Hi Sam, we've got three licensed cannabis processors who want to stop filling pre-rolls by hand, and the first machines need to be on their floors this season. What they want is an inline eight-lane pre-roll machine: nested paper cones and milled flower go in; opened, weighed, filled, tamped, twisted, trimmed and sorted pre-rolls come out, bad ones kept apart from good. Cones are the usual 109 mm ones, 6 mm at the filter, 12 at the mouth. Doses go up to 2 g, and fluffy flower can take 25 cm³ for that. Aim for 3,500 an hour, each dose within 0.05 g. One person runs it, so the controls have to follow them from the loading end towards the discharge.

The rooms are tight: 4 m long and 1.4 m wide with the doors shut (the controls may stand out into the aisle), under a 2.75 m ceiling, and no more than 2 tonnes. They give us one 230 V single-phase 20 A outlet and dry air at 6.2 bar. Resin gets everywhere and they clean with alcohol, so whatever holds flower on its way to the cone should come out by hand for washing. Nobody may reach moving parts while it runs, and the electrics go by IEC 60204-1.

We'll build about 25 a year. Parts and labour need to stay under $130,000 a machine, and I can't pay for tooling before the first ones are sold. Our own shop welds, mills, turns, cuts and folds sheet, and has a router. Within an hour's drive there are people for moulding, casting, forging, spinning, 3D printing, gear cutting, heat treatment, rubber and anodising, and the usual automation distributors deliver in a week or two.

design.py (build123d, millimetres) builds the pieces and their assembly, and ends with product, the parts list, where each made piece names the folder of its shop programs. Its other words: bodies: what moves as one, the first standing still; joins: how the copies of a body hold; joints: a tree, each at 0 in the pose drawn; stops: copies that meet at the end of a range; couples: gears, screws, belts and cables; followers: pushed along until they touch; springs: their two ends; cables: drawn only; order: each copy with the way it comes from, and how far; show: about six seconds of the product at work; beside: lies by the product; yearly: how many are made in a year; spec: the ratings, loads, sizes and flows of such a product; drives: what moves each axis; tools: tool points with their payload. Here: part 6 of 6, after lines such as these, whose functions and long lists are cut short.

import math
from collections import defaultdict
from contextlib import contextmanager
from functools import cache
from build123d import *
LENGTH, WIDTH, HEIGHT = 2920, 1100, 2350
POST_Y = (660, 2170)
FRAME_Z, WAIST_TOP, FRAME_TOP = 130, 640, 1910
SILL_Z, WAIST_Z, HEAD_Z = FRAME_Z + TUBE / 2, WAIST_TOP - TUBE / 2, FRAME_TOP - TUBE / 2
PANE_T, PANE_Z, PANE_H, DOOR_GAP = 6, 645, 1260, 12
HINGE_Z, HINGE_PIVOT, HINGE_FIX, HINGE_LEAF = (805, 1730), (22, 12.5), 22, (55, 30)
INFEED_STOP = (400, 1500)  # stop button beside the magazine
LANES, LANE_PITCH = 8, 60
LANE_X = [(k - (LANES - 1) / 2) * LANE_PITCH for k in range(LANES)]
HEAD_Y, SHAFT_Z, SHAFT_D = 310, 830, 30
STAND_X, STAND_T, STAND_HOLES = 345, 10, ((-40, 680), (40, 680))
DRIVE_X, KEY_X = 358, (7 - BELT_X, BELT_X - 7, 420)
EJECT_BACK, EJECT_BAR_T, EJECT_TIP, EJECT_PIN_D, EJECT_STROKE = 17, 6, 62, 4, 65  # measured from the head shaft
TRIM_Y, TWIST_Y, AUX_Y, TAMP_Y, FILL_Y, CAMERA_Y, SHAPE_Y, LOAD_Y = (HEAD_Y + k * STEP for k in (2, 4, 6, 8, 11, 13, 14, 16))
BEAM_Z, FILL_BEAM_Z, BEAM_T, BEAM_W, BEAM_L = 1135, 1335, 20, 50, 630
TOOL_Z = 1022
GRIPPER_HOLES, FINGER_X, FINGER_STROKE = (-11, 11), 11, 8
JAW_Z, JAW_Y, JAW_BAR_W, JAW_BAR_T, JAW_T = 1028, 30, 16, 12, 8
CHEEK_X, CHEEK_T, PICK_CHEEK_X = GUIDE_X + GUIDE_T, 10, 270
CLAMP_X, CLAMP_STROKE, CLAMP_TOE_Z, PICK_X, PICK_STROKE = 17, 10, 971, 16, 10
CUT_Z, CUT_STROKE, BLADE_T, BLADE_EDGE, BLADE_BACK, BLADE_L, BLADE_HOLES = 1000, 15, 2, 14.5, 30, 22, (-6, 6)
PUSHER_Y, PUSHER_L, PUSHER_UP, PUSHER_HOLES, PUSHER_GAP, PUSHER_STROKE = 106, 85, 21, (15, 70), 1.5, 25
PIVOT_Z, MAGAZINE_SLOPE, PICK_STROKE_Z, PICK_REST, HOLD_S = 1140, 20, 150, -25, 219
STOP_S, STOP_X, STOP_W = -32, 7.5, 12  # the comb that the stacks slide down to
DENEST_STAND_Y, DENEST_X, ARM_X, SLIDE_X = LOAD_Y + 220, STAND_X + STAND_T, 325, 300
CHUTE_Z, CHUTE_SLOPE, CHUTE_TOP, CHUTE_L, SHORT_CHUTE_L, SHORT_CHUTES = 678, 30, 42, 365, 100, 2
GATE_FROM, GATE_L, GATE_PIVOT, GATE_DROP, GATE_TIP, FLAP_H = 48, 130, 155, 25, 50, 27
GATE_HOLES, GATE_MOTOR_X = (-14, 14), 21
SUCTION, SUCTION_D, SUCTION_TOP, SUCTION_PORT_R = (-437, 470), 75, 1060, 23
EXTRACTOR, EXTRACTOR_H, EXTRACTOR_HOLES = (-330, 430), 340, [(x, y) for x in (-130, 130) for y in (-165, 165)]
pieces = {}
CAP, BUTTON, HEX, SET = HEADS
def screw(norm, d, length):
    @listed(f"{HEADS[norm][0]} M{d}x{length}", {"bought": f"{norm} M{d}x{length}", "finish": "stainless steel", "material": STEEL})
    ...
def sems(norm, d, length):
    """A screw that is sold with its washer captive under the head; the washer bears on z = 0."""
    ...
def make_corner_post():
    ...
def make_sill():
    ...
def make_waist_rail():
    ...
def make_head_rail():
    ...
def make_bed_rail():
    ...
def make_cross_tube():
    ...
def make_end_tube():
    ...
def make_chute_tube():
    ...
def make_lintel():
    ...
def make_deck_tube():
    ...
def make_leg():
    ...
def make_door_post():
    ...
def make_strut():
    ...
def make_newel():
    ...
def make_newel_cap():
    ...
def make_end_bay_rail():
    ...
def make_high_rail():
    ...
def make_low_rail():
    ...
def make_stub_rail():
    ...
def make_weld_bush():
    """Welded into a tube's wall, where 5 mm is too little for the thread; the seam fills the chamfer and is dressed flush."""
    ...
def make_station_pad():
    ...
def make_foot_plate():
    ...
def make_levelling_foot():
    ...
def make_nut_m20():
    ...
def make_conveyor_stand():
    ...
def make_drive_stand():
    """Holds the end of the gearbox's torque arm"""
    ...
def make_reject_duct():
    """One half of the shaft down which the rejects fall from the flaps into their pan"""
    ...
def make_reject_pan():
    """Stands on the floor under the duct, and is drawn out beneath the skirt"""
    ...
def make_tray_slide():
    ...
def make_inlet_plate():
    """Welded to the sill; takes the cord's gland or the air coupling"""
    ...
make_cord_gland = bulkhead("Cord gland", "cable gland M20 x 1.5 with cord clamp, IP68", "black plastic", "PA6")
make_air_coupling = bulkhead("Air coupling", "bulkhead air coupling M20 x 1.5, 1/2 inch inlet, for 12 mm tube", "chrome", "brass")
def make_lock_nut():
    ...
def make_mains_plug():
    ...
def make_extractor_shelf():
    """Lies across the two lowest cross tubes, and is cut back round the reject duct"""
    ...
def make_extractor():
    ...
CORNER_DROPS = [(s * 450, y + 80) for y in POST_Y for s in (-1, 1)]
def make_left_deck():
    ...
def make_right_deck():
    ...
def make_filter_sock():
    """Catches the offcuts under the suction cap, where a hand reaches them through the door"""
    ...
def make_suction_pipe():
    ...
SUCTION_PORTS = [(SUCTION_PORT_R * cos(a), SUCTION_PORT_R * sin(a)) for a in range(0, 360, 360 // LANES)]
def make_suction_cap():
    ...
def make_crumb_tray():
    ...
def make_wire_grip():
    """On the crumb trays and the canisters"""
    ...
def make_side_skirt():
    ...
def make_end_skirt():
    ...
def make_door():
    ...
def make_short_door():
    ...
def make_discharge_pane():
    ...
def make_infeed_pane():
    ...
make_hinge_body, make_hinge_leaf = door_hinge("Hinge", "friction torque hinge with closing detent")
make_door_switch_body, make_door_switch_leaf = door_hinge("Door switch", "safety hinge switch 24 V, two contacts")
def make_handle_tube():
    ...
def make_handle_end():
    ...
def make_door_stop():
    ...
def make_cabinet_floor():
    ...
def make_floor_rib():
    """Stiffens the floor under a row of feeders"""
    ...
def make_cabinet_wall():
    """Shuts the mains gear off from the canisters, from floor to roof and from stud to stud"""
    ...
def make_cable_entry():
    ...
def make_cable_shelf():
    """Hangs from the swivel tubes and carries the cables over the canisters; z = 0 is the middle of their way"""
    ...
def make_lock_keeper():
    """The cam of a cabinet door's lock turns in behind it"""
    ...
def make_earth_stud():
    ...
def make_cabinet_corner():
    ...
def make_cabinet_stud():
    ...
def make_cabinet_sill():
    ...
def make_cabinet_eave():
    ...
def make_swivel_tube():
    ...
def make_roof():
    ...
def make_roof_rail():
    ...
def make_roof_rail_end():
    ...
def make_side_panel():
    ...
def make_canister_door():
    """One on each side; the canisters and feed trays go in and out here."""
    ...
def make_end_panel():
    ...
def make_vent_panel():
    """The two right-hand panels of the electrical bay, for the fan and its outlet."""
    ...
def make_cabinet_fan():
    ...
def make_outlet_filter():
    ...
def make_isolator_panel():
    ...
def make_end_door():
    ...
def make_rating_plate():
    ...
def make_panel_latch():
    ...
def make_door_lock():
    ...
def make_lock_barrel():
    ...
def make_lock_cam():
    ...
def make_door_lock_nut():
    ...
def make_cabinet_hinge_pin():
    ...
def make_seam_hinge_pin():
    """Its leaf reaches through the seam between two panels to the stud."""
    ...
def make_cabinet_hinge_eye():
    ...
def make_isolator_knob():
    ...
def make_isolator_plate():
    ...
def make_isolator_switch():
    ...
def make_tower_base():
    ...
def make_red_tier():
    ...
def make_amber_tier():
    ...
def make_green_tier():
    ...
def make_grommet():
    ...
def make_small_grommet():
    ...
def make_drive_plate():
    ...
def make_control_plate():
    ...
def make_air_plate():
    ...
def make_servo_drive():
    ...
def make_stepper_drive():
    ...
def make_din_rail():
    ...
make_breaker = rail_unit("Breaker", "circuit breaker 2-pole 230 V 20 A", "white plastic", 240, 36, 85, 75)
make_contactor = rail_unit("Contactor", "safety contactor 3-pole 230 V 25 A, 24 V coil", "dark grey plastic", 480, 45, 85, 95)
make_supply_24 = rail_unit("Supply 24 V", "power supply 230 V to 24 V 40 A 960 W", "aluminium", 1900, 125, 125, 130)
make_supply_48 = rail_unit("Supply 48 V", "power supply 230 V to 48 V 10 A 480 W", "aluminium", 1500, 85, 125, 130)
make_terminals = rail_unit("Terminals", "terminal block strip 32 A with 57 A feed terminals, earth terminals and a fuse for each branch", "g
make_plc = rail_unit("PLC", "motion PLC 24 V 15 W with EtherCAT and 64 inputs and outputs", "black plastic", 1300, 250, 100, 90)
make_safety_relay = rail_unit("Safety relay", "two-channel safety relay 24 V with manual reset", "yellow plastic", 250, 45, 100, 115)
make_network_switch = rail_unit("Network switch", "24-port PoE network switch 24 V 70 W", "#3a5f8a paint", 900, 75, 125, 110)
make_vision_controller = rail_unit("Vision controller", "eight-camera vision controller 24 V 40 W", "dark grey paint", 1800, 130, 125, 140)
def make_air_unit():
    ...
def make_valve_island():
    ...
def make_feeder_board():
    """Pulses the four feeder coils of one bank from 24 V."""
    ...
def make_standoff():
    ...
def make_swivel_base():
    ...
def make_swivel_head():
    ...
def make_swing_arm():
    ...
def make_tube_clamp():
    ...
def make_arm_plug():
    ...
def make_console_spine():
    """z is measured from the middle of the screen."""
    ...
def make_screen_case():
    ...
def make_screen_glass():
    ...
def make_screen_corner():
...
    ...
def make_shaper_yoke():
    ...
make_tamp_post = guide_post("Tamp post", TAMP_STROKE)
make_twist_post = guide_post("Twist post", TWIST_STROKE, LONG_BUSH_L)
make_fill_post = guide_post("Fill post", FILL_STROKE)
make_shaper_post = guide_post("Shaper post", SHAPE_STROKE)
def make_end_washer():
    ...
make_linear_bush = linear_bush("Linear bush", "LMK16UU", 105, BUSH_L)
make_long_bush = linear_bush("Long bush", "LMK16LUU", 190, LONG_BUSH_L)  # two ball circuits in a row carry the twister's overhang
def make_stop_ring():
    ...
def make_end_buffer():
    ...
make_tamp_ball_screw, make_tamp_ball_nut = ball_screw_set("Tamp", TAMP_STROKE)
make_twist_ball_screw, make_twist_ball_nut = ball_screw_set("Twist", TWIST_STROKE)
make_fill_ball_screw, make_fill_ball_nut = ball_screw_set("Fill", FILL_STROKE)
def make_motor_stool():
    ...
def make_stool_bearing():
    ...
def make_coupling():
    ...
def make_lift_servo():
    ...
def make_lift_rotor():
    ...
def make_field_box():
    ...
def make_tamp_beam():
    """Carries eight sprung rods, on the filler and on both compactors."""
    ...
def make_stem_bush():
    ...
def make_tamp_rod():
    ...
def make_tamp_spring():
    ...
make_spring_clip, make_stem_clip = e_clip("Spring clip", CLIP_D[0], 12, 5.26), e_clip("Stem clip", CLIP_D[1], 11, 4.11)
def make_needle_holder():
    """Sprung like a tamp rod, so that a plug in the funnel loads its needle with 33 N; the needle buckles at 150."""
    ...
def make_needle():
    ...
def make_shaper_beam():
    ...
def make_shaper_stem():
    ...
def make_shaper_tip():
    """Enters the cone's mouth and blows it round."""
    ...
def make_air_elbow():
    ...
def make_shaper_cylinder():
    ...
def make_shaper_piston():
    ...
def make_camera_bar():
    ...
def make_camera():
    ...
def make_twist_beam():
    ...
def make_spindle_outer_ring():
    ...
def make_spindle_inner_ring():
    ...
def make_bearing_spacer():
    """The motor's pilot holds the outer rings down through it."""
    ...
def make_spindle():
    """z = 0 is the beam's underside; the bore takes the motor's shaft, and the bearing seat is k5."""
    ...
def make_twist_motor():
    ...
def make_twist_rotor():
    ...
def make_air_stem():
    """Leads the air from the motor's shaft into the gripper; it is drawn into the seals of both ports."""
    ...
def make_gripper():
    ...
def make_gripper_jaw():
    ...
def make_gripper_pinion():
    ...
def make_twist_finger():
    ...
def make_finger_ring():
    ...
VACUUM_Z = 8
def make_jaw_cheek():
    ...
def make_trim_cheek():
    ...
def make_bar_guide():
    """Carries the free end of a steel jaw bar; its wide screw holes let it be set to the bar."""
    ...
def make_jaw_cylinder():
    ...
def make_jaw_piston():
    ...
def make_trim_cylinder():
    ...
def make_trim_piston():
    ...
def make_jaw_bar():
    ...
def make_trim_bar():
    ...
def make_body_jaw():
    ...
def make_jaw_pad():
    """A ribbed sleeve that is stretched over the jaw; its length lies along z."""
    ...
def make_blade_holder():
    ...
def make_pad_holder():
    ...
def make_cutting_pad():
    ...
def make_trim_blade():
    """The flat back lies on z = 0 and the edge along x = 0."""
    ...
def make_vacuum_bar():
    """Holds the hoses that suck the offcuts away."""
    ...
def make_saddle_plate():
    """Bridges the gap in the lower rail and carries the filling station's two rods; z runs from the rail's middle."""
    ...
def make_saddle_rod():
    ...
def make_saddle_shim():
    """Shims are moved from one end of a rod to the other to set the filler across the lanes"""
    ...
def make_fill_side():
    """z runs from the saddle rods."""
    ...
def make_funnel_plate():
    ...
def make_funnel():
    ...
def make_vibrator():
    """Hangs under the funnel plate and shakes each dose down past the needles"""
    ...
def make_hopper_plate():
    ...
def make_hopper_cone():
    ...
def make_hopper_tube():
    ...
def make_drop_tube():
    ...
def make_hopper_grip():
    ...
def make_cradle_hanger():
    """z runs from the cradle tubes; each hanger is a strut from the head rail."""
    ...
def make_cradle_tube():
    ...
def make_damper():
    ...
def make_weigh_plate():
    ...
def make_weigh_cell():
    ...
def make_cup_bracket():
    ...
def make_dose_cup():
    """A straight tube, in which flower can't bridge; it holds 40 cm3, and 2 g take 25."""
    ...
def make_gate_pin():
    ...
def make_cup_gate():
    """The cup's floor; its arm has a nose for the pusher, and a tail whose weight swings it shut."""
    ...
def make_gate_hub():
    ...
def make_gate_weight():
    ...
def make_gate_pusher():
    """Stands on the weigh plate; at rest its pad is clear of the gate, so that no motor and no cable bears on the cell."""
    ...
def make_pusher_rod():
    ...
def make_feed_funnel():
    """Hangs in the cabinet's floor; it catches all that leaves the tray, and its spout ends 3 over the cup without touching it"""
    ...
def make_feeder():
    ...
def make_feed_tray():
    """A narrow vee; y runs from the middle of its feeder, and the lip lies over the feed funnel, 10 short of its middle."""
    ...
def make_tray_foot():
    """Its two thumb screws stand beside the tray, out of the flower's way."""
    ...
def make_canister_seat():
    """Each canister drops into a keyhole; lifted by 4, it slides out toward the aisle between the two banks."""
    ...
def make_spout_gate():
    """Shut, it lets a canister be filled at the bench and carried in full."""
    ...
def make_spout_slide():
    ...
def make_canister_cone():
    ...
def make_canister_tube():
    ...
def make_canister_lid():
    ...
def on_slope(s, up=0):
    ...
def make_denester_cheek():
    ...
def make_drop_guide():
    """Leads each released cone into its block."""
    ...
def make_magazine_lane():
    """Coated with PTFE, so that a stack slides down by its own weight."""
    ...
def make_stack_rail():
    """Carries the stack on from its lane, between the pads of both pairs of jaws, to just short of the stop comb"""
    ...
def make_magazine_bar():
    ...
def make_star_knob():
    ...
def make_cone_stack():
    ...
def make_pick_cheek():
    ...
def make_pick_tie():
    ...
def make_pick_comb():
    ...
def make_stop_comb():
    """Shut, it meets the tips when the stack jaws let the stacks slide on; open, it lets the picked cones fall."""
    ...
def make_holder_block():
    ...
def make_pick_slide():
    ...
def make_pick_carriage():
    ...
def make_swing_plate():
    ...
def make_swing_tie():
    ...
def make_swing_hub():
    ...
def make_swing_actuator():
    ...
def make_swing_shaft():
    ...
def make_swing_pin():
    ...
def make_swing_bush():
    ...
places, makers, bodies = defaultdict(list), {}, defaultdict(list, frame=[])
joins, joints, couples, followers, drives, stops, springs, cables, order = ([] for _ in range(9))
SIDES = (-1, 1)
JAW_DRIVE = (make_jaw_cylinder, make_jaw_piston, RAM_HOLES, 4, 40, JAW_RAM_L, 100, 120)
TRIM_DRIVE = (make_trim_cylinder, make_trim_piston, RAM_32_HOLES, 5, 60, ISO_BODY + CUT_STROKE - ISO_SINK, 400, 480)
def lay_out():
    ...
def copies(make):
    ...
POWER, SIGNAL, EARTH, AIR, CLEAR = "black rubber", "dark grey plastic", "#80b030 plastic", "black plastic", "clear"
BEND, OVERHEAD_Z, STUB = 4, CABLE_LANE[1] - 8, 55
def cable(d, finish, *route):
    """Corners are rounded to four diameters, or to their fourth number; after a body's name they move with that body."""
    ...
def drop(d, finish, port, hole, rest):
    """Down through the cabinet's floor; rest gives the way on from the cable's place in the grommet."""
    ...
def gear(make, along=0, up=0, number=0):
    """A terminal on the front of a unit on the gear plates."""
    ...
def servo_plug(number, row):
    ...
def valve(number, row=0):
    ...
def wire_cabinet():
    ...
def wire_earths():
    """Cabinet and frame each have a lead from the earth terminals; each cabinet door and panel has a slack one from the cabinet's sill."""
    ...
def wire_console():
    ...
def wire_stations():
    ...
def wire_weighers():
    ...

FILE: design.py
def wire_guard_zone():
    """Door switches, the second stop button, the conveyor's motor, and the air for jaws, denester, ejector and flaps come down beside the door posts."""
    left, right = CORNER_DROPS[:2]
    motor_x, plug_z = DRIVE_X + STAND_T + GEARBOX_L / 2, SHAFT_Z + GEARBOX_UP + 54
    for d, row, along in ((8, -1, 83), (6, 0, 119)):
        y = HEAD_Y + GEARBOX_NECK + along
        drop(d, POWER, servo_plug(0, row), right, lambda u, v: [(u, v, plug_z + 60), (motor_x, y, plug_z + 60), (motor_x, y, plug_z)])
    for hole, (post, side) in zip(CORNER_DROPS, ((y, s) for y in POST_Y for s in SIDES)):
        for way in SIDES:
            y = post + way * HINGE_PIVOT[1]
            drop(4, SIGNAL, gear(make_safety_relay, 8 * way, 4 * side), hole, lambda u, v: [(u, v, HINGE_Z[1] + 90), (side * 465, y, HINGE_Z[1]), (side * WIDTH / 2, y, HINGE_Z[1])])
    x, y, z = -INFEED_STOP[0], LENGTH + PANE_T - 45, INFEED_STOP[1]
    drop(5, SIGNAL, gear(make_safety_relay, 0, -15), CORNER_DROPS[2], lambda u, v: [(u, v, HEAD_Z - 50), (x, y - STUB, HEAD_Z - 50), (x, y - STUB, z), (x, y, z)])
    drop(7, POWER, gear(make_terminals, 70), left, lambda u, v: [(u, v, 450), (u, EXTRACTOR[1] + 150, 450)])
    for side, front, rear in zip(SIDES, CORNER_DROPS[:2], CORNER_DROPS[2:]):
        for number, y, top in ((3, TRIM_Y, 23), (4, TWIST_Y, 14.5)):
            x, y = side * (CHEEK_X + CHEEK_T + 16), y + side * JAW_Y
            drop(6, AIR, valve(number, side), front, lambda u, v: [(u, v, JAW_Z + 160), (x, y, JAW_Z + 70), (x, y, JAW_Z + top)])
        x, z = side * (PICK_CHEEK_X + CHEEK_T + 10), PIVOT_Z + PICK_REST + 14.5
        y = LOAD_Y + side * JAW_Y
        drop(6, AIR, valve(5, side), rear, lambda u, v: [(u, v, 1700), (x, LOAD_Y + 40, 1600), (x, LOAD_Y + 40, 1500), "denester", (x, y, z + 30), (x, y, z)])
        x = side * (SLIDE_X + ARM_X) / 2
        drop(6, AIR, valve(6, side), rear, lambda u, v: [(u, v, 1700), (x, LOAD_Y + 90, 1600), (x, LOAD_Y + 90, 1500), (x, LOAD_Y - 60, 1400), "denester swing", (x, LOAD_Y - 60, PIVOT_Z + 60), (x, LOAD_Y - 14, PIVOT_Z + 60)])
        x = side * (PICK_CHEEK_X + CHEEK_T + 15)
        holder = [(x, LOAD_Y + y, PIVOT_Z + z) for y, z in (on_slope(HOLD_S + 50, 200), on_slope(HOLD_S + 50, -side * JAW_Y), on_slope(HOLD_S + 14.5, -side * JAW_Y))]
        drop(6, AIR, valve(7, side), rear, lambda u, v: [(u, v, 1700), *holder])
    x, y, z = PICK_CHEEK_X + CHEEK_T + 18, LOAD_Y + JAW_Y + 14.5, PIVOT_Z + PICK_REST + STOP_S
    drop(6, AIR, valve(18), CORNER_DROPS[3], lambda u, v: [(u, v, 1700), (x, y + 45, 1600), (x, y + 45, 1500), "denester", (x, y + 45, z), (x, y, z)])
    drop(6, AIR, valve(8), CORNER_DROPS[3], lambda u, v: [(u, v, 1350), (390, LOAD_Y, 1230), (390, LOAD_Y, PIVOT_Z + 32)])
    z = SHAFT_Z + EJECT_RAM_Z
    drop(6, AIR, valve(9), right, lambda u, v: [(u, v, z), (0, v, z), (0, HEAD_Y + EJECT_RAM_END, z)])
    slope = Pos(0, 0, CHUTE_Z) * Rot(CHUTE_SLOPE, 0, 0)
    for k, x in enumerate(LANE_X):
        corner, port = (tuple((slope * Pos(x + GATE_MOTOR_X, GATE_PIVOT + behind, -GATE_DROP - 11)).position) for behind in (41, 21))
        y, low = corner[1] + 5 * (LANES - k), WAIST_TOP + 25
        drop(4, AIR, valve(10 + k), right, lambda u, v: [(u, v, low), (u - 20, y, low), (corner[0], y, low), corner, port])
        u, v = SUCTION_PORTS[k]
        arch = JAW_Z + 100 + 13 * k
        cable(12, CLEAR, (x, TRIM_Y, JAW_Z + VACUUM_Z), (x, TRIM_Y, arch), (SUCTION[0] + u, SUCTION[1] + v, arch), (SUCTION[0] + u, SUCTION[1] + v, SUCTION_TOP))


def run_cables():
    wire_cabinet()
    wire_earths()
    wire_console()
    wire_stations()
    wire_weighers()
    wire_guard_zone()


if __name__ == "__main__":
    lay_out()
    assembly = Compound(children=[
        *copies(make_end_tube),  # End tube
        *copies(make_corner_post),  # Corner post
        *copies(make_sill),  # Sill
        *copies(make_cross_tube),  # Cross tube
        *copies(make_extractor_shelf),  # Extractor shelf
        *copies(make_inlet_plate),  # Inlet plate
        *copies(make_leg),  # Leg
        *copies(make_waist_rail),  # Waist rail
        *copies(make_chute_tube),  # Chute tube
        *copies(make_weld_bush),  # Weld bush
        *copies(make_reject_duct),  # Reject duct
        *copies(make_bed_rail),  # Bed rail
        *copies(make_tray_slide),  # Tray slide
        *copies(make_left_deck),  # Left deck
        *copies(make_right_deck),  # Right deck
        *copies(make_conveyor_stand),  # Conveyor stand
        *copies(make_drive_stand),  # Drive stand
        *copies(make_door_post),  # Door post
        *copies(make_strut),  # Strut
        *copies(make_low_rail),  # Low rail
        *copies(make_stub_rail),  # Stub rail
        *copies(make_end_bay_rail),  # End bay rail
        *copies(make_newel),  # Newel
        *copies(make_newel_cap),  # Newel cap
        *copies(make_station_pad),  # Station pad
        *copies(make_high_rail),  # High rail
        *copies(make_head_rail),  # Head rail
        *copies(make_lintel),  # Lintel
        *copies(make_earth_stud),  # Earth stud
        *copies(make_deck_tube),  # Deck tube
        *copies(make_foot_plate),  # Foot plate
        *copies(make_levelling_foot),  # Levelling foot
        *copies(make_nut_m20),  # Nut M20
        *copies(make_grommet),  # Grommet
        *copies(make_small_grommet),  # Small grommet
        *copies(make_cord_gland),  # Cord gland
        *copies(make_lock_nut),  # Lock nut
        *copies(make_air_coupling),  # Air coupling
        *copies(make_extractor),  # Extractor
        *copies(make_conveyor_web),  # Conveyor web
        *copies(make_tension_block),  # Tension block
        *copies(make_conveyor_tie),  # Conveyor tie
        *copies(make_nut_plate),  # Nut plate
        *copies(make_head_shaft),  # Head shaft
        *copies(make_key),  # Key
        *copies(make_pulley),  # Pulley
        *copies(make_tail_shaft),  # Tail shaft
        *copies(make_ejector_arm),  # Ejector arm
        *copies(make_ejector_cylinder),  # Ejector cylinder
        *copies(make_ejector_piston),  # Ejector piston
        *copies(make_ejector_bar),  # Ejector bar
        *copies(make_ejector_pin),  # Ejector pin
        *copies(make_belt_wrap),  # Belt wrap
        *copies(make_belt_run),  # Belt run
        *copies(make_anvil),  # Anvil
        *copies(make_skid_plate),  # Skid plate
        *copies(make_bearing_housing),  # Bearing housing
        *copies(make_bearing_insert),  # Bearing insert
        *copies(make_take_up_nut),  # Take-up nut
        *copies(make_carrier_bar),  # Carrier bar
        *copies(make_cone_block),  # Cone block
        *copies(make_thumb_screw),  # Thumb screw
        *copies(make_track),  # Track
        *copies(make_end_track),  # End track
        *copies(make_stand_spacer),  # Stand spacer
        *copies(make_home_sensor),  # Home sensor
        *copies(make_sensor_nut),  # Sensor nut
        *copies(make_paper_cone),  # Paper cone
        *copies(make_pre_roll),  # Pre-roll
        *copies(make_chute_foot),  # Chute foot
        *copies(make_chute_cheek),  # Chute cheek
        *copies(make_flap_bar),  # Flap bar
        *copies(make_chute_bar),  # Chute bar
        *copies(make_short_chute),  # Short chute
        *copies(make_chute),  # Chute
        *copies(make_reject_flap),  # Reject flap
        *copies(make_flap_hub),  # Flap hub
        *copies(make_flap_actuator),  # Flap actuator
        *copies(make_flap_shaft),  # Flap shaft
        *copies(make_jaw_cheek),  # Jaw cheek
        *copies(make_jaw_bar),  # Jaw bar
        *copies(make_body_jaw),  # Body jaw
        *copies(make_jaw_pad),  # Jaw pad
        *copies(make_jaw_cylinder),  # Jaw cylinder
        *copies(make_jaw_piston),  # Jaw piston
        *copies(make_bar_guide),  # Bar guide
        *copies(make_trim_cheek),  # Trim cheek
        *copies(make_trim_bar),  # Trim bar
        *copies(make_pad_holder),  # Pad holder
        *copies(make_cutting_pad),  # Cutting pad
        *copies(make_blade_holder),  # Blade holder
        *copies(make_trim_blade),  # Trim blade
        *copies(make_trim_cylinder),  # Trim cylinder
        *copies(make_trim_piston),  # Trim piston
        *copies(make_vacuum_bar),  # Vacuum bar
        *copies(make_gearbox),  # Gearbox
        *copies(make_gearbox_output),  # Gearbox output
        *copies(make_gearbox_input),  # Gearbox input
        *copies(make_torque_arm),  # Torque arm
        *copies(make_torque_bush),  # Torque bush
        *copies(make_conveyor_servo),  # Conveyor servo
        *copies(make_conveyor_rotor),  # Conveyor rotor
        *copies(make_suction_pipe),  # Suction pipe
        *copies(make_filter_sock),  # Filter sock
        *copies(make_suction_cap),  # Suction cap
        *copies(make_denester_cheek),  # Denester cheek
        *copies(make_drop_guide),  # Drop guide
        *copies(make_pick_cheek),  # Pick cheek
        *copies(make_pick_comb),  # Pick comb
        *copies(make_pick_tie),  # Pick tie
        *copies(make_stop_comb),  # Stop comb
        *copies(make_pick_slide),  # Pick slide
        *copies(make_pick_carriage),  # Pick carriage
        *copies(make_swing_plate),  # Swing plate
        *copies(make_swing_hub),  # Swing hub
        *copies(make_swing_tie),  # Swing tie
        *copies(make_holder_block),  # Holder block
        *copies(make_swing_actuator),  # Swing actuator
        *copies(make_swing_shaft),  # Swing shaft
        *copies(make_swing_bush),  # Swing bush
        *copies(make_swing_pin),  # Swing pin
        *copies(make_magazine_lane),  # Magazine lane
        *copies(make_magazine_bar),  # Magazine bar
        *copies(make_stack_rail),  # Stack rail
        *copies(make_star_knob),  # Star knob
        *copies(make_fill_yoke),  # Fill yoke
        *copies(make_fill_side),  # Fill side
        *copies(make_saddle_rod),  # Saddle rod
        *copies(make_fill_post),  # Fill post
        *copies(make_end_washer),  # End washer
        *copies(make_stop_ring),  # Stop ring
        *copies(make_field_box),  # Field box
        *copies(make_motor_stool),  # Motor stool
        *copies(make_stool_bearing),  # Stool bearing
        *copies(make_tamp_beam),  # Tamp beam
        *copies(make_linear_bush),  # Linear bush
        *copies(make_fill_ball_screw),  # Fill ball screw
        *copies(make_fill_ball_nut),  # Fill ball nut
        *copies(make_stem_bush),  # Stem bush
        *copies(make_needle_holder),  # Needle holder
        *copies(make_needle),  # Needle
        *copies(make_spring_clip),  # Spring clip
        *copies(make_tamp_spring),  # Tamp spring
        *copies(make_stem_clip),  # Stem clip
        *copies(make_end_buffer),  # End buffer
        *copies(make_coupling),  # Coupling
        *copies(make_lift_servo),  # Lift servo
        *copies(make_lift_rotor),  # Lift rotor
        *copies(make_funnel_plate),  # Funnel plate
        *copies(make_vibrator),  # Vibrator
        *copies(make_funnel),  # Funnel
        *copies(make_saddle_plate),  # Saddle plate
        *copies(make_saddle_shim),  # Saddle shim
        *copies(make_foot_angle),  # Foot angle
        *copies(make_bridge_bolt),  # Bridge bolt
        *copies(make_yoke),  # Yoke
        *copies(make_bridge_leg),  # Bridge leg
        *copies(make_twist_post),  # Twist post
        *copies(make_twist_beam),  # Twist beam
        *copies(make_long_bush),  # Long bush
        *copies(make_twist_ball_screw),  # Twist ball screw
        *copies(make_twist_ball_nut),  # Twist ball nut
        *copies(make_spindle_outer_ring),  # Spindle outer ring
        *copies(make_spindle_inner_ring),  # Spindle inner ring
        *copies(make_bearing_spacer),  # Bearing spacer
        *copies(make_twist_motor),  # Twist motor
        *copies(make_twist_rotor),  # Twist rotor
        *copies(make_spindle),  # Spindle
        *copies(make_gripper),  # Gripper
        *copies(make_gripper_pinion),  # Gripper pinion
        *copies(make_gripper_jaw),  # Gripper jaw
        *copies(make_air_stem),  # Air stem
        *copies(make_twist_finger),  # Twist finger
        *copies(make_finger_ring),  # Finger ring
        *copies(make_slim_hood),  # Slim hood
        *copies(make_dowel),  # Dowel
        *copies(make_tamp_post),  # Tamp post
        *copies(make_tamp_ball_screw),  # Tamp ball screw
        *copies(make_tamp_ball_nut),  # Tamp ball nut
        *copies(make_tamp_rod),  # Tamp rod
        *copies(make_hood),  # Hood
        *copies(make_shaper_yoke),  # Shaper yoke
        *copies(make_tall_leg),  # Tall leg
        *copies(make_camera_bar),  # Camera bar
        *copies(make_camera),  # Camera
        *copies(make_shaper_post),  # Shaper post
        *copies(make_shaper_beam),  # Shaper beam
        *copies(make_air_elbow),  # Air elbow
        *copies(make_shaper_stem),  # Shaper stem
        *copies(make_shaper_tip),  # Shaper tip
        *copies(make_shaper_cylinder),  # Shaper cylinder
        *copies(make_shaper_piston),  # Shaper piston
        *copies(make_cradle_tube),  # Cradle tube
        *copies(make_cradle_hanger),  # Cradle hanger
        *copies(make_damper),  # Damper
        *copies(make_weigh_plate),  # Weigh plate
        *copies(make_weigh_cell),  # Weigh cell
        *copies(make_gate_pusher),  # Gate pusher
        *copies(make_pusher_rod),  # Pusher rod
        *copies(make_cup_bracket),  # Cup bracket
        *copies(make_dose_cup),  # Dose cup
        *copies(make_gate_pin),  # Gate pin
        *copies(make_cup_gate),  # Cup gate
        *copies(make_gate_hub),  # Gate hub
        *copies(make_gate_weight),  # Gate weight
        *copies(make_short_thumb_screw),  # Short thumb screw
        *copies(make_cabinet_floor),  # Cabinet floor
        *copies(make_floor_rib),  # Floor rib
        *copies(make_cabinet_wall),  # Cabinet wall
        *copies(make_cabinet_corner),  # Cabinet corner
        *copies(make_cabinet_sill),  # Cabinet sill
        *copies(make_cabinet_stud),  # Cabinet stud
        *copies(make_cabinet_eave),  # Cabinet eave
        *copies(make_swivel_tube),  # Swivel tube
        *copies(make_cable_shelf),  # Cable shelf
        *copies(make_isolator_panel),  # Isolator panel
        *copies(make_end_panel),  # End panel
        *copies(make_lock_keeper),  # Lock keeper
        *copies(make_end_door),  # End door
        *copies(make_door_lock),  # Door lock
        *copies(make_lock_barrel),  # Lock barrel
        *copies(make_door_lock_nut),  # Door lock nut
        *copies(make_lock_cam),  # Lock cam
        *copies(make_cabinet_hinge_pin),  # Cabinet hinge pin
        *copies(make_cabinet_hinge_eye),  # Cabinet hinge eye
        *copies(make_cable_entry),  # Cable entry
        *copies(make_isolator_plate),  # Isolator plate
        *copies(make_isolator_knob),  # Isolator knob
        *copies(make_isolator_switch),  # Isolator switch
        *copies(make_rating_plate),  # Rating plate
        *copies(make_tower_base),  # Tower base
        *copies(make_red_tier),  # Red tier
        *copies(make_amber_tier),  # Amber tier
        *copies(make_green_tier),  # Green tier
        *copies(make_drive_plate),  # Drive plate
        *copies(make_servo_drive),  # Servo drive
        *copies(make_stepper_drive),  # Stepper drive
        *copies(make_control_plate),  # Control plate
        *copies(make_din_rail),  # DIN rail
        *copies(make_plc),  # PLC
        *copies(make_safety_relay),  # Safety relay
        *copies(make_network_switch),  # Network switch
        *copies(make_vision_controller),  # Vision controller
        *copies(make_breaker),  # Breaker
        *copies(make_contactor),  # Contactor
        *copies(make_supply_24),  # Supply 24 V
        *copies(make_supply_48),  # Supply 48 V
        *copies(make_terminals),  # Terminals
        *copies(make_air_plate),  # Air plate
        *copies(make_standoff),  # Standoff
        *copies(make_feeder_board),  # Feeder board
        *copies(make_air_unit),  # Air unit
        *copies(make_valve_island),  # Valve island
        *copies(make_roof),  # Roof
        *copies(make_roof_rail),  # Roof rail
        *copies(make_roof_rail_end),  # Roof rail end
        *copies(make_feeder),  # Feeder
        *copies(make_canister_seat),  # Canister seat
        *copies(make_feed_funnel),  # Feed funnel
        *copies(make_tray_foot),  # Tray foot
        *copies(make_feed_tray),  # Feed tray
        *copies(make_spout_gate),  # Spout gate
        *copies(make_spout_slide),  # Spout slide
        *copies(make_canister_cone),  # Canister cone
        *copies(make_canister_tube),  # Canister tube
        *copies(make_wire_grip),  # Wire grip
        *copies(make_canister_lid),  # Canister lid
        *copies(make_canister_door),  # Canister door
        *copies(make_seam_hinge_pin),  # Seam hinge pin
        *copies(make_side_panel),  # Side panel
        *copies(make_panel_latch),  # Panel latch
        *copies(make_vent_panel),  # Vent panel
        *copies(make_outlet_filter),  # Outlet filter
        *copies(make_cabinet_fan),  # Cabinet fan
        *copies(make_hopper_plate),  # Hopper plate
        *copies(make_hopper_cone),  # Hopper cone
        *copies(make_hopper_tube),  # Hopper tube
        *copies(make_drop_tube),  # Drop tube
        *copies(make_hopper_grip),  # Hopper grip
        *copies(make_swivel_base),  # Swivel base
        *copies(make_swivel_head),  # Swivel head
        *copies(make_swing_arm),  # Swing arm
        *copies(make_tube_clamp),  # Tube clamp
        *copies(make_arm_plug),  # Arm plug
        *copies(make_console_spine),  # Console spine
        *copies(make_screen_case),  # Screen case
        *copies(make_screen_glass),  # Screen glass
        *copies(make_screen_corner),  # Screen corner
        *copies(make_screen_lamp),  # Screen lamp
        *copies(make_console_shelf),  # Console shelf
        *copies(make_button_box),  # Button box
        *copies(make_button_plate),  # Button plate
        *copies(make_stop_button),  # Stop button
        *copies(make_reset_button),  # Reset button
        *copies(make_button_nut),  # Button nut
        *copies(make_crumb_tray),  # Crumb tray
        *copies(make_side_skirt),  # Side skirt
        *copies(make_end_skirt),  # End skirt
        *copies(make_discharge_pane),  # Discharge pane
        *copies(make_infeed_pane),  # Infeed pane
        *copies(make_door_stop),  # Door stop
        *copies(make_short_door),  # Short door
        *copies(make_hinge_body),  # Hinge body
        *copies(make_hinge_leaf),  # Hinge leaf
        *copies(make_door_switch_body),  # Door switch body
        *copies(make_door_switch_leaf),  # Door switch leaf
        *copies(make_handle_tube),  # Handle tube
        *copies(make_handle_end),  # Handle end
        *copies(make_door),  # Door
        *copies(make_cone_stack),  # Cone stack
        *copies(make_tote),  # Tote
        *copies(make_tub),  # Tub
        *copies(make_reject_pan),  # Reject pan
        *copies(make_mains_plug),  # Mains plug

        *copies(screw(BUTTON, 3, 8)),  # Button screw M3x8
        *copies(screw(BUTTON, 4, 6)),  # Button screw M4x6
        *copies(screw(BUTTON, 4, 8)),  # Button screw M4x8
        *copies(screw(BUTTON, 4, 10)),  # Button screw M4x10
        *copies(screw(BUTTON, 5, 8)),  # Button screw M5x8
        *copies(screw(BUTTON, 5, 10)),  # Button screw M5x10
        *copies(screw(BUTTON, 5, 12)),  # Button screw M5x12
        *copies(screw(BUTTON, 8, 16)),  # Button screw M8x16
        *copies(screw(BUTTON, 8, 20)),  # Button screw M8x20
        *copies(screw(CAP, 3, 8)),  # Cap screw M3x8
        *copies(screw(CAP, 3, 14)),  # Cap screw M3x14
        *copies(screw(CAP, 3, 25)),  # Cap screw M3x25
        *copies(screw(CAP, 4, 10)),  # Cap screw M4x10
        *copies(screw(CAP, 4, 12)),  # Cap screw M4x12
        *copies(screw(CAP, 4, 16)),  # Cap screw M4x16
        *copies(screw(CAP, 4, 30)),  # Cap screw M4x30
        *copies(screw(CAP, 4, 40)),  # Cap screw M4x40
        *copies(screw(CAP, 5, 10)),  # Cap screw M5x10
        *copies(screw(CAP, 5, 12)),  # Cap screw M5x12
        *copies(screw(CAP, 5, 14)),  # Cap screw M5x14
        *copies(screw(CAP, 5, 16)),  # Cap screw M5x16
        *copies(screw(CAP, 5, 20)),  # Cap screw M5x20
        *copies(screw(CAP, 5, 25)),  # Cap screw M5x25
        *copies(screw(CAP, 5, 30)),  # Cap screw M5x30
        *copies(screw(CAP, 5, 60)),  # Cap screw M5x60
        *copies(screw(CAP, 5, 100)),  # Cap screw M5x100
        *copies(screw(CAP, 6, 20)),  # Cap screw M6x20
        *copies(screw(CAP, 6, 25)),  # Cap screw M6x25
        *copies(screw(CAP, 6, 70)),  # Cap screw M6x70
        *copies(screw(CAP, 8, 16)),  # Cap screw M8x16
        *copies(screw(CAP, 8, 20)),  # Cap screw M8x20
        *copies(screw(CAP, 8, 25)),  # Cap screw M8x25
        *copies(screw(CAP, 8, 30)),  # Cap screw M8x30
        *copies(screw(CAP, 8, 50)),  # Cap screw M8x50
        *copies(screw(HEX, 6, 10)),  # Hex bolt M6x10
        *copies(screw(HEX, 8, 16)),  # Hex bolt M8x16
        *copies(screw(HEX, 8, 20)),  # Hex bolt M8x20
        *copies(screw(HEX, 10, 25)),  # Hex bolt M10x25
        *copies(screw(HEX, 10, 60)),  # Hex bolt M10x60
        *copies(screw(HEX, 10, 70)),  # Hex bolt M10x70
        *copies(screw(SET, 3, 3)),  # Set screw M3x3
        *copies(screw(SET, 4, 6)),  # Set screw M4x6
        *copies(screw(SET, 6, 8)),  # Set screw M6x8
        *copies(screw(SET, 6, 10)),  # Set screw M6x10
        *copies(sems(BUTTON, 5, 10)),  # Button screw with washer M5x10
        *copies(sems(BUTTON, 5, 12)),  # Button screw with washer M5x12
        *copies(sems(BUTTON, 6, 16)),  # Button screw with washer M6x16
        *copies(sems(CAP, 8, 40)),  # Cap screw with washer M8x40
        *copies(sems(CAP, 8, 50)),  # Cap screw with washer M8x50
        *copies(sems(HEX, 10, 25)),  # Hex bolt with washer M10x25
        *copies(sems(HEX, 10, 35)),  # Hex bolt with washer M10x35
    ])

EACH_LANE = range(1, LANES + 1)
JAWS = ("body jaws a", "body jaws b")
BLADES = ("trimmer a", "trimmer b")
PICKERS = ("pick jaws a", "pick jaws b")
HOLDERS = ("stack jaws a", "stack jaws b")


def each(pattern, value):
    return {pattern.format(lane): value for lane in EACH_LANE}


product = {
    "name": "Inline eight-lane pre-roll machine",
    "yearly": 25,

    "pieces": {name: entry for name, entry in pieces.items() if name in places},
    "bodies": dict(bodies),
    "joins": joins,
    "joints": joints,
    "stops": stops,
    "springs": springs,
    "couples": couples,
    "followers": followers,
    "drives": drives,
    "tools": [
        {"on": "Tamp beam-3", "at": [0, TAMP_Y, TOOL_Z], "payload_kg": 0.016},
        {"on": "Twist beam-1", "at": [0, TWIST_Y, BEAM_Z], "payload_kg": 0.016},
        {"on": "Pick comb-1", "at": [0, LOAD_Y, PIVOT_Z + PICK_REST], "payload_kg": 0.016},
    ],
    # Rails: 230 V 20 A from the plug through isolator and breaker; behind the two contactors, the five servo drives (12 A peak each)
    #   and the 48 V 10 A supply of the eight stepper drives (3 A each); the 24 V 40 A supply and the extractor stay on.
    #   Each branch has its fuse in the terminal strip. The cord's earth goes to studs on frame and cabinet, and on to each panel and cabinet door.
    #   Both supplies are fed by 3 x 1.5 mm2; the 24 V supply reaches the feed terminals by 2 x 10 mm2.
    # 24 V, always on, 12 A: PLC, screen, vision controller, network switch, weigh cells, signal tower, valve island, cabinet fan, brakes and coils.
    # 24 V through the third pole of both contactors, 9 A: the two feeder boards and the eight gate pushers.
    # Servos: a power and brake cable and an encoder cable each, from their drive; the drives release the lifts' brakes.
    #   A fused 24 V lead, 1.3 A, loops through the four lift drives for this, and the relay's torque-off lead through all five.
    # Twist motors: one cable each with coils and encoder, from their stepper drive. All drives hang on the PLC's EtherCAT line.
    # Cameras: powered and read through the network switch. Weigh cells: read through it, and fed with 0.5 A a bank, from cell to cell.
    # Gate pushers: 0.6 A each; a power lead and a bus lead from the PLC run from one to the next in each bank.
    # Feeders: 0.5 A each, from the two feeder boards, which the PLC pulses.
    # Home sensors: to the field box of their station, and on to the PLC's inputs.
    # Two stop buttons and eight door switches: two channels to the safety relay, which drops both contactors, takes the drives'
    #   torque off, so sets the brakes, and opens the dump valve. The blue button resets it.
    # Air: 6.2 bar from the coupling through the air unit to the valve island; it gives the padded jaws 2 bar and the shaper tips 3.
    "cables": cables,
    "order": order,
    "beside": ["Tote-1", "Tub-1", "Reject pan-1", "Mains plug-1"],
    "show": [
        {"move": {"conveyor": 90, "denester swing": 90 - MAGAZINE_SLOPE, "tip stop": PICK_STROKE}, "seconds": 1},
        {"move": {"denester": PICK_STROKE_Z, "shaper": 45, "fill compactor": 190, "tamper": 60, "auxiliary compactor": 60, "twister lift": 55, "ejector": EJECT_STROKE, **dict.fromkeys(JAWS, 8.7), **each("pusher {}", PUSHER_STROKE)}, "seconds": 1},
        {"move": {**dict.fromkeys(HOLDERS, -5), **dict.fromkeys(BLADES, CUT_STROKE)}, "seconds": 0.3},
        {"move": {"fill compactor": 110, "tamper": 20, "auxiliary compactor": 20, **dict.fromkeys(HOLDERS, 0), **dict.fromkeys(PICKERS, 9), **each("finger {}a", FINGER_STROKE - 1.7)}, "seconds": 0.4},
        {"move": {"denester": 0, "fill compactor": 170, "tamper": 60, "auxiliary compactor": 60, "reject 4": GATE_TIP, **each("twist {}", 2160), "ejector": 0, **each("pusher {}", 0), **dict.fromkeys(BLADES, 0)}, "seconds": 2},
        {"move": {"denester swing": 0, "shaper": 0, "fill compactor": 0, "tamper": 0, "auxiliary compactor": 0, "twister lift": 0, "reject 4": 0, **dict.fromkeys(JAWS, 0), **each("finger {}a", 0)}, "seconds": 1},
        {"move": {"tip stop": 0, **dict.fromkeys(PICKERS, 0)}, "seconds": 0.3},
    ],
    "spec": {
        "grams": 1800000,
        "volts": 230,
        "watts": 4600,
        "flows": [{"of": "air", "bar": 3, "in": [LANE_X[0], SHAPE_Y + 14, BEAM_Z + BEAM_T + 10], "out": [LANE_X[0], SHAPE_Y, TOOL_Z + 1], "bore": 2}],
    },
}
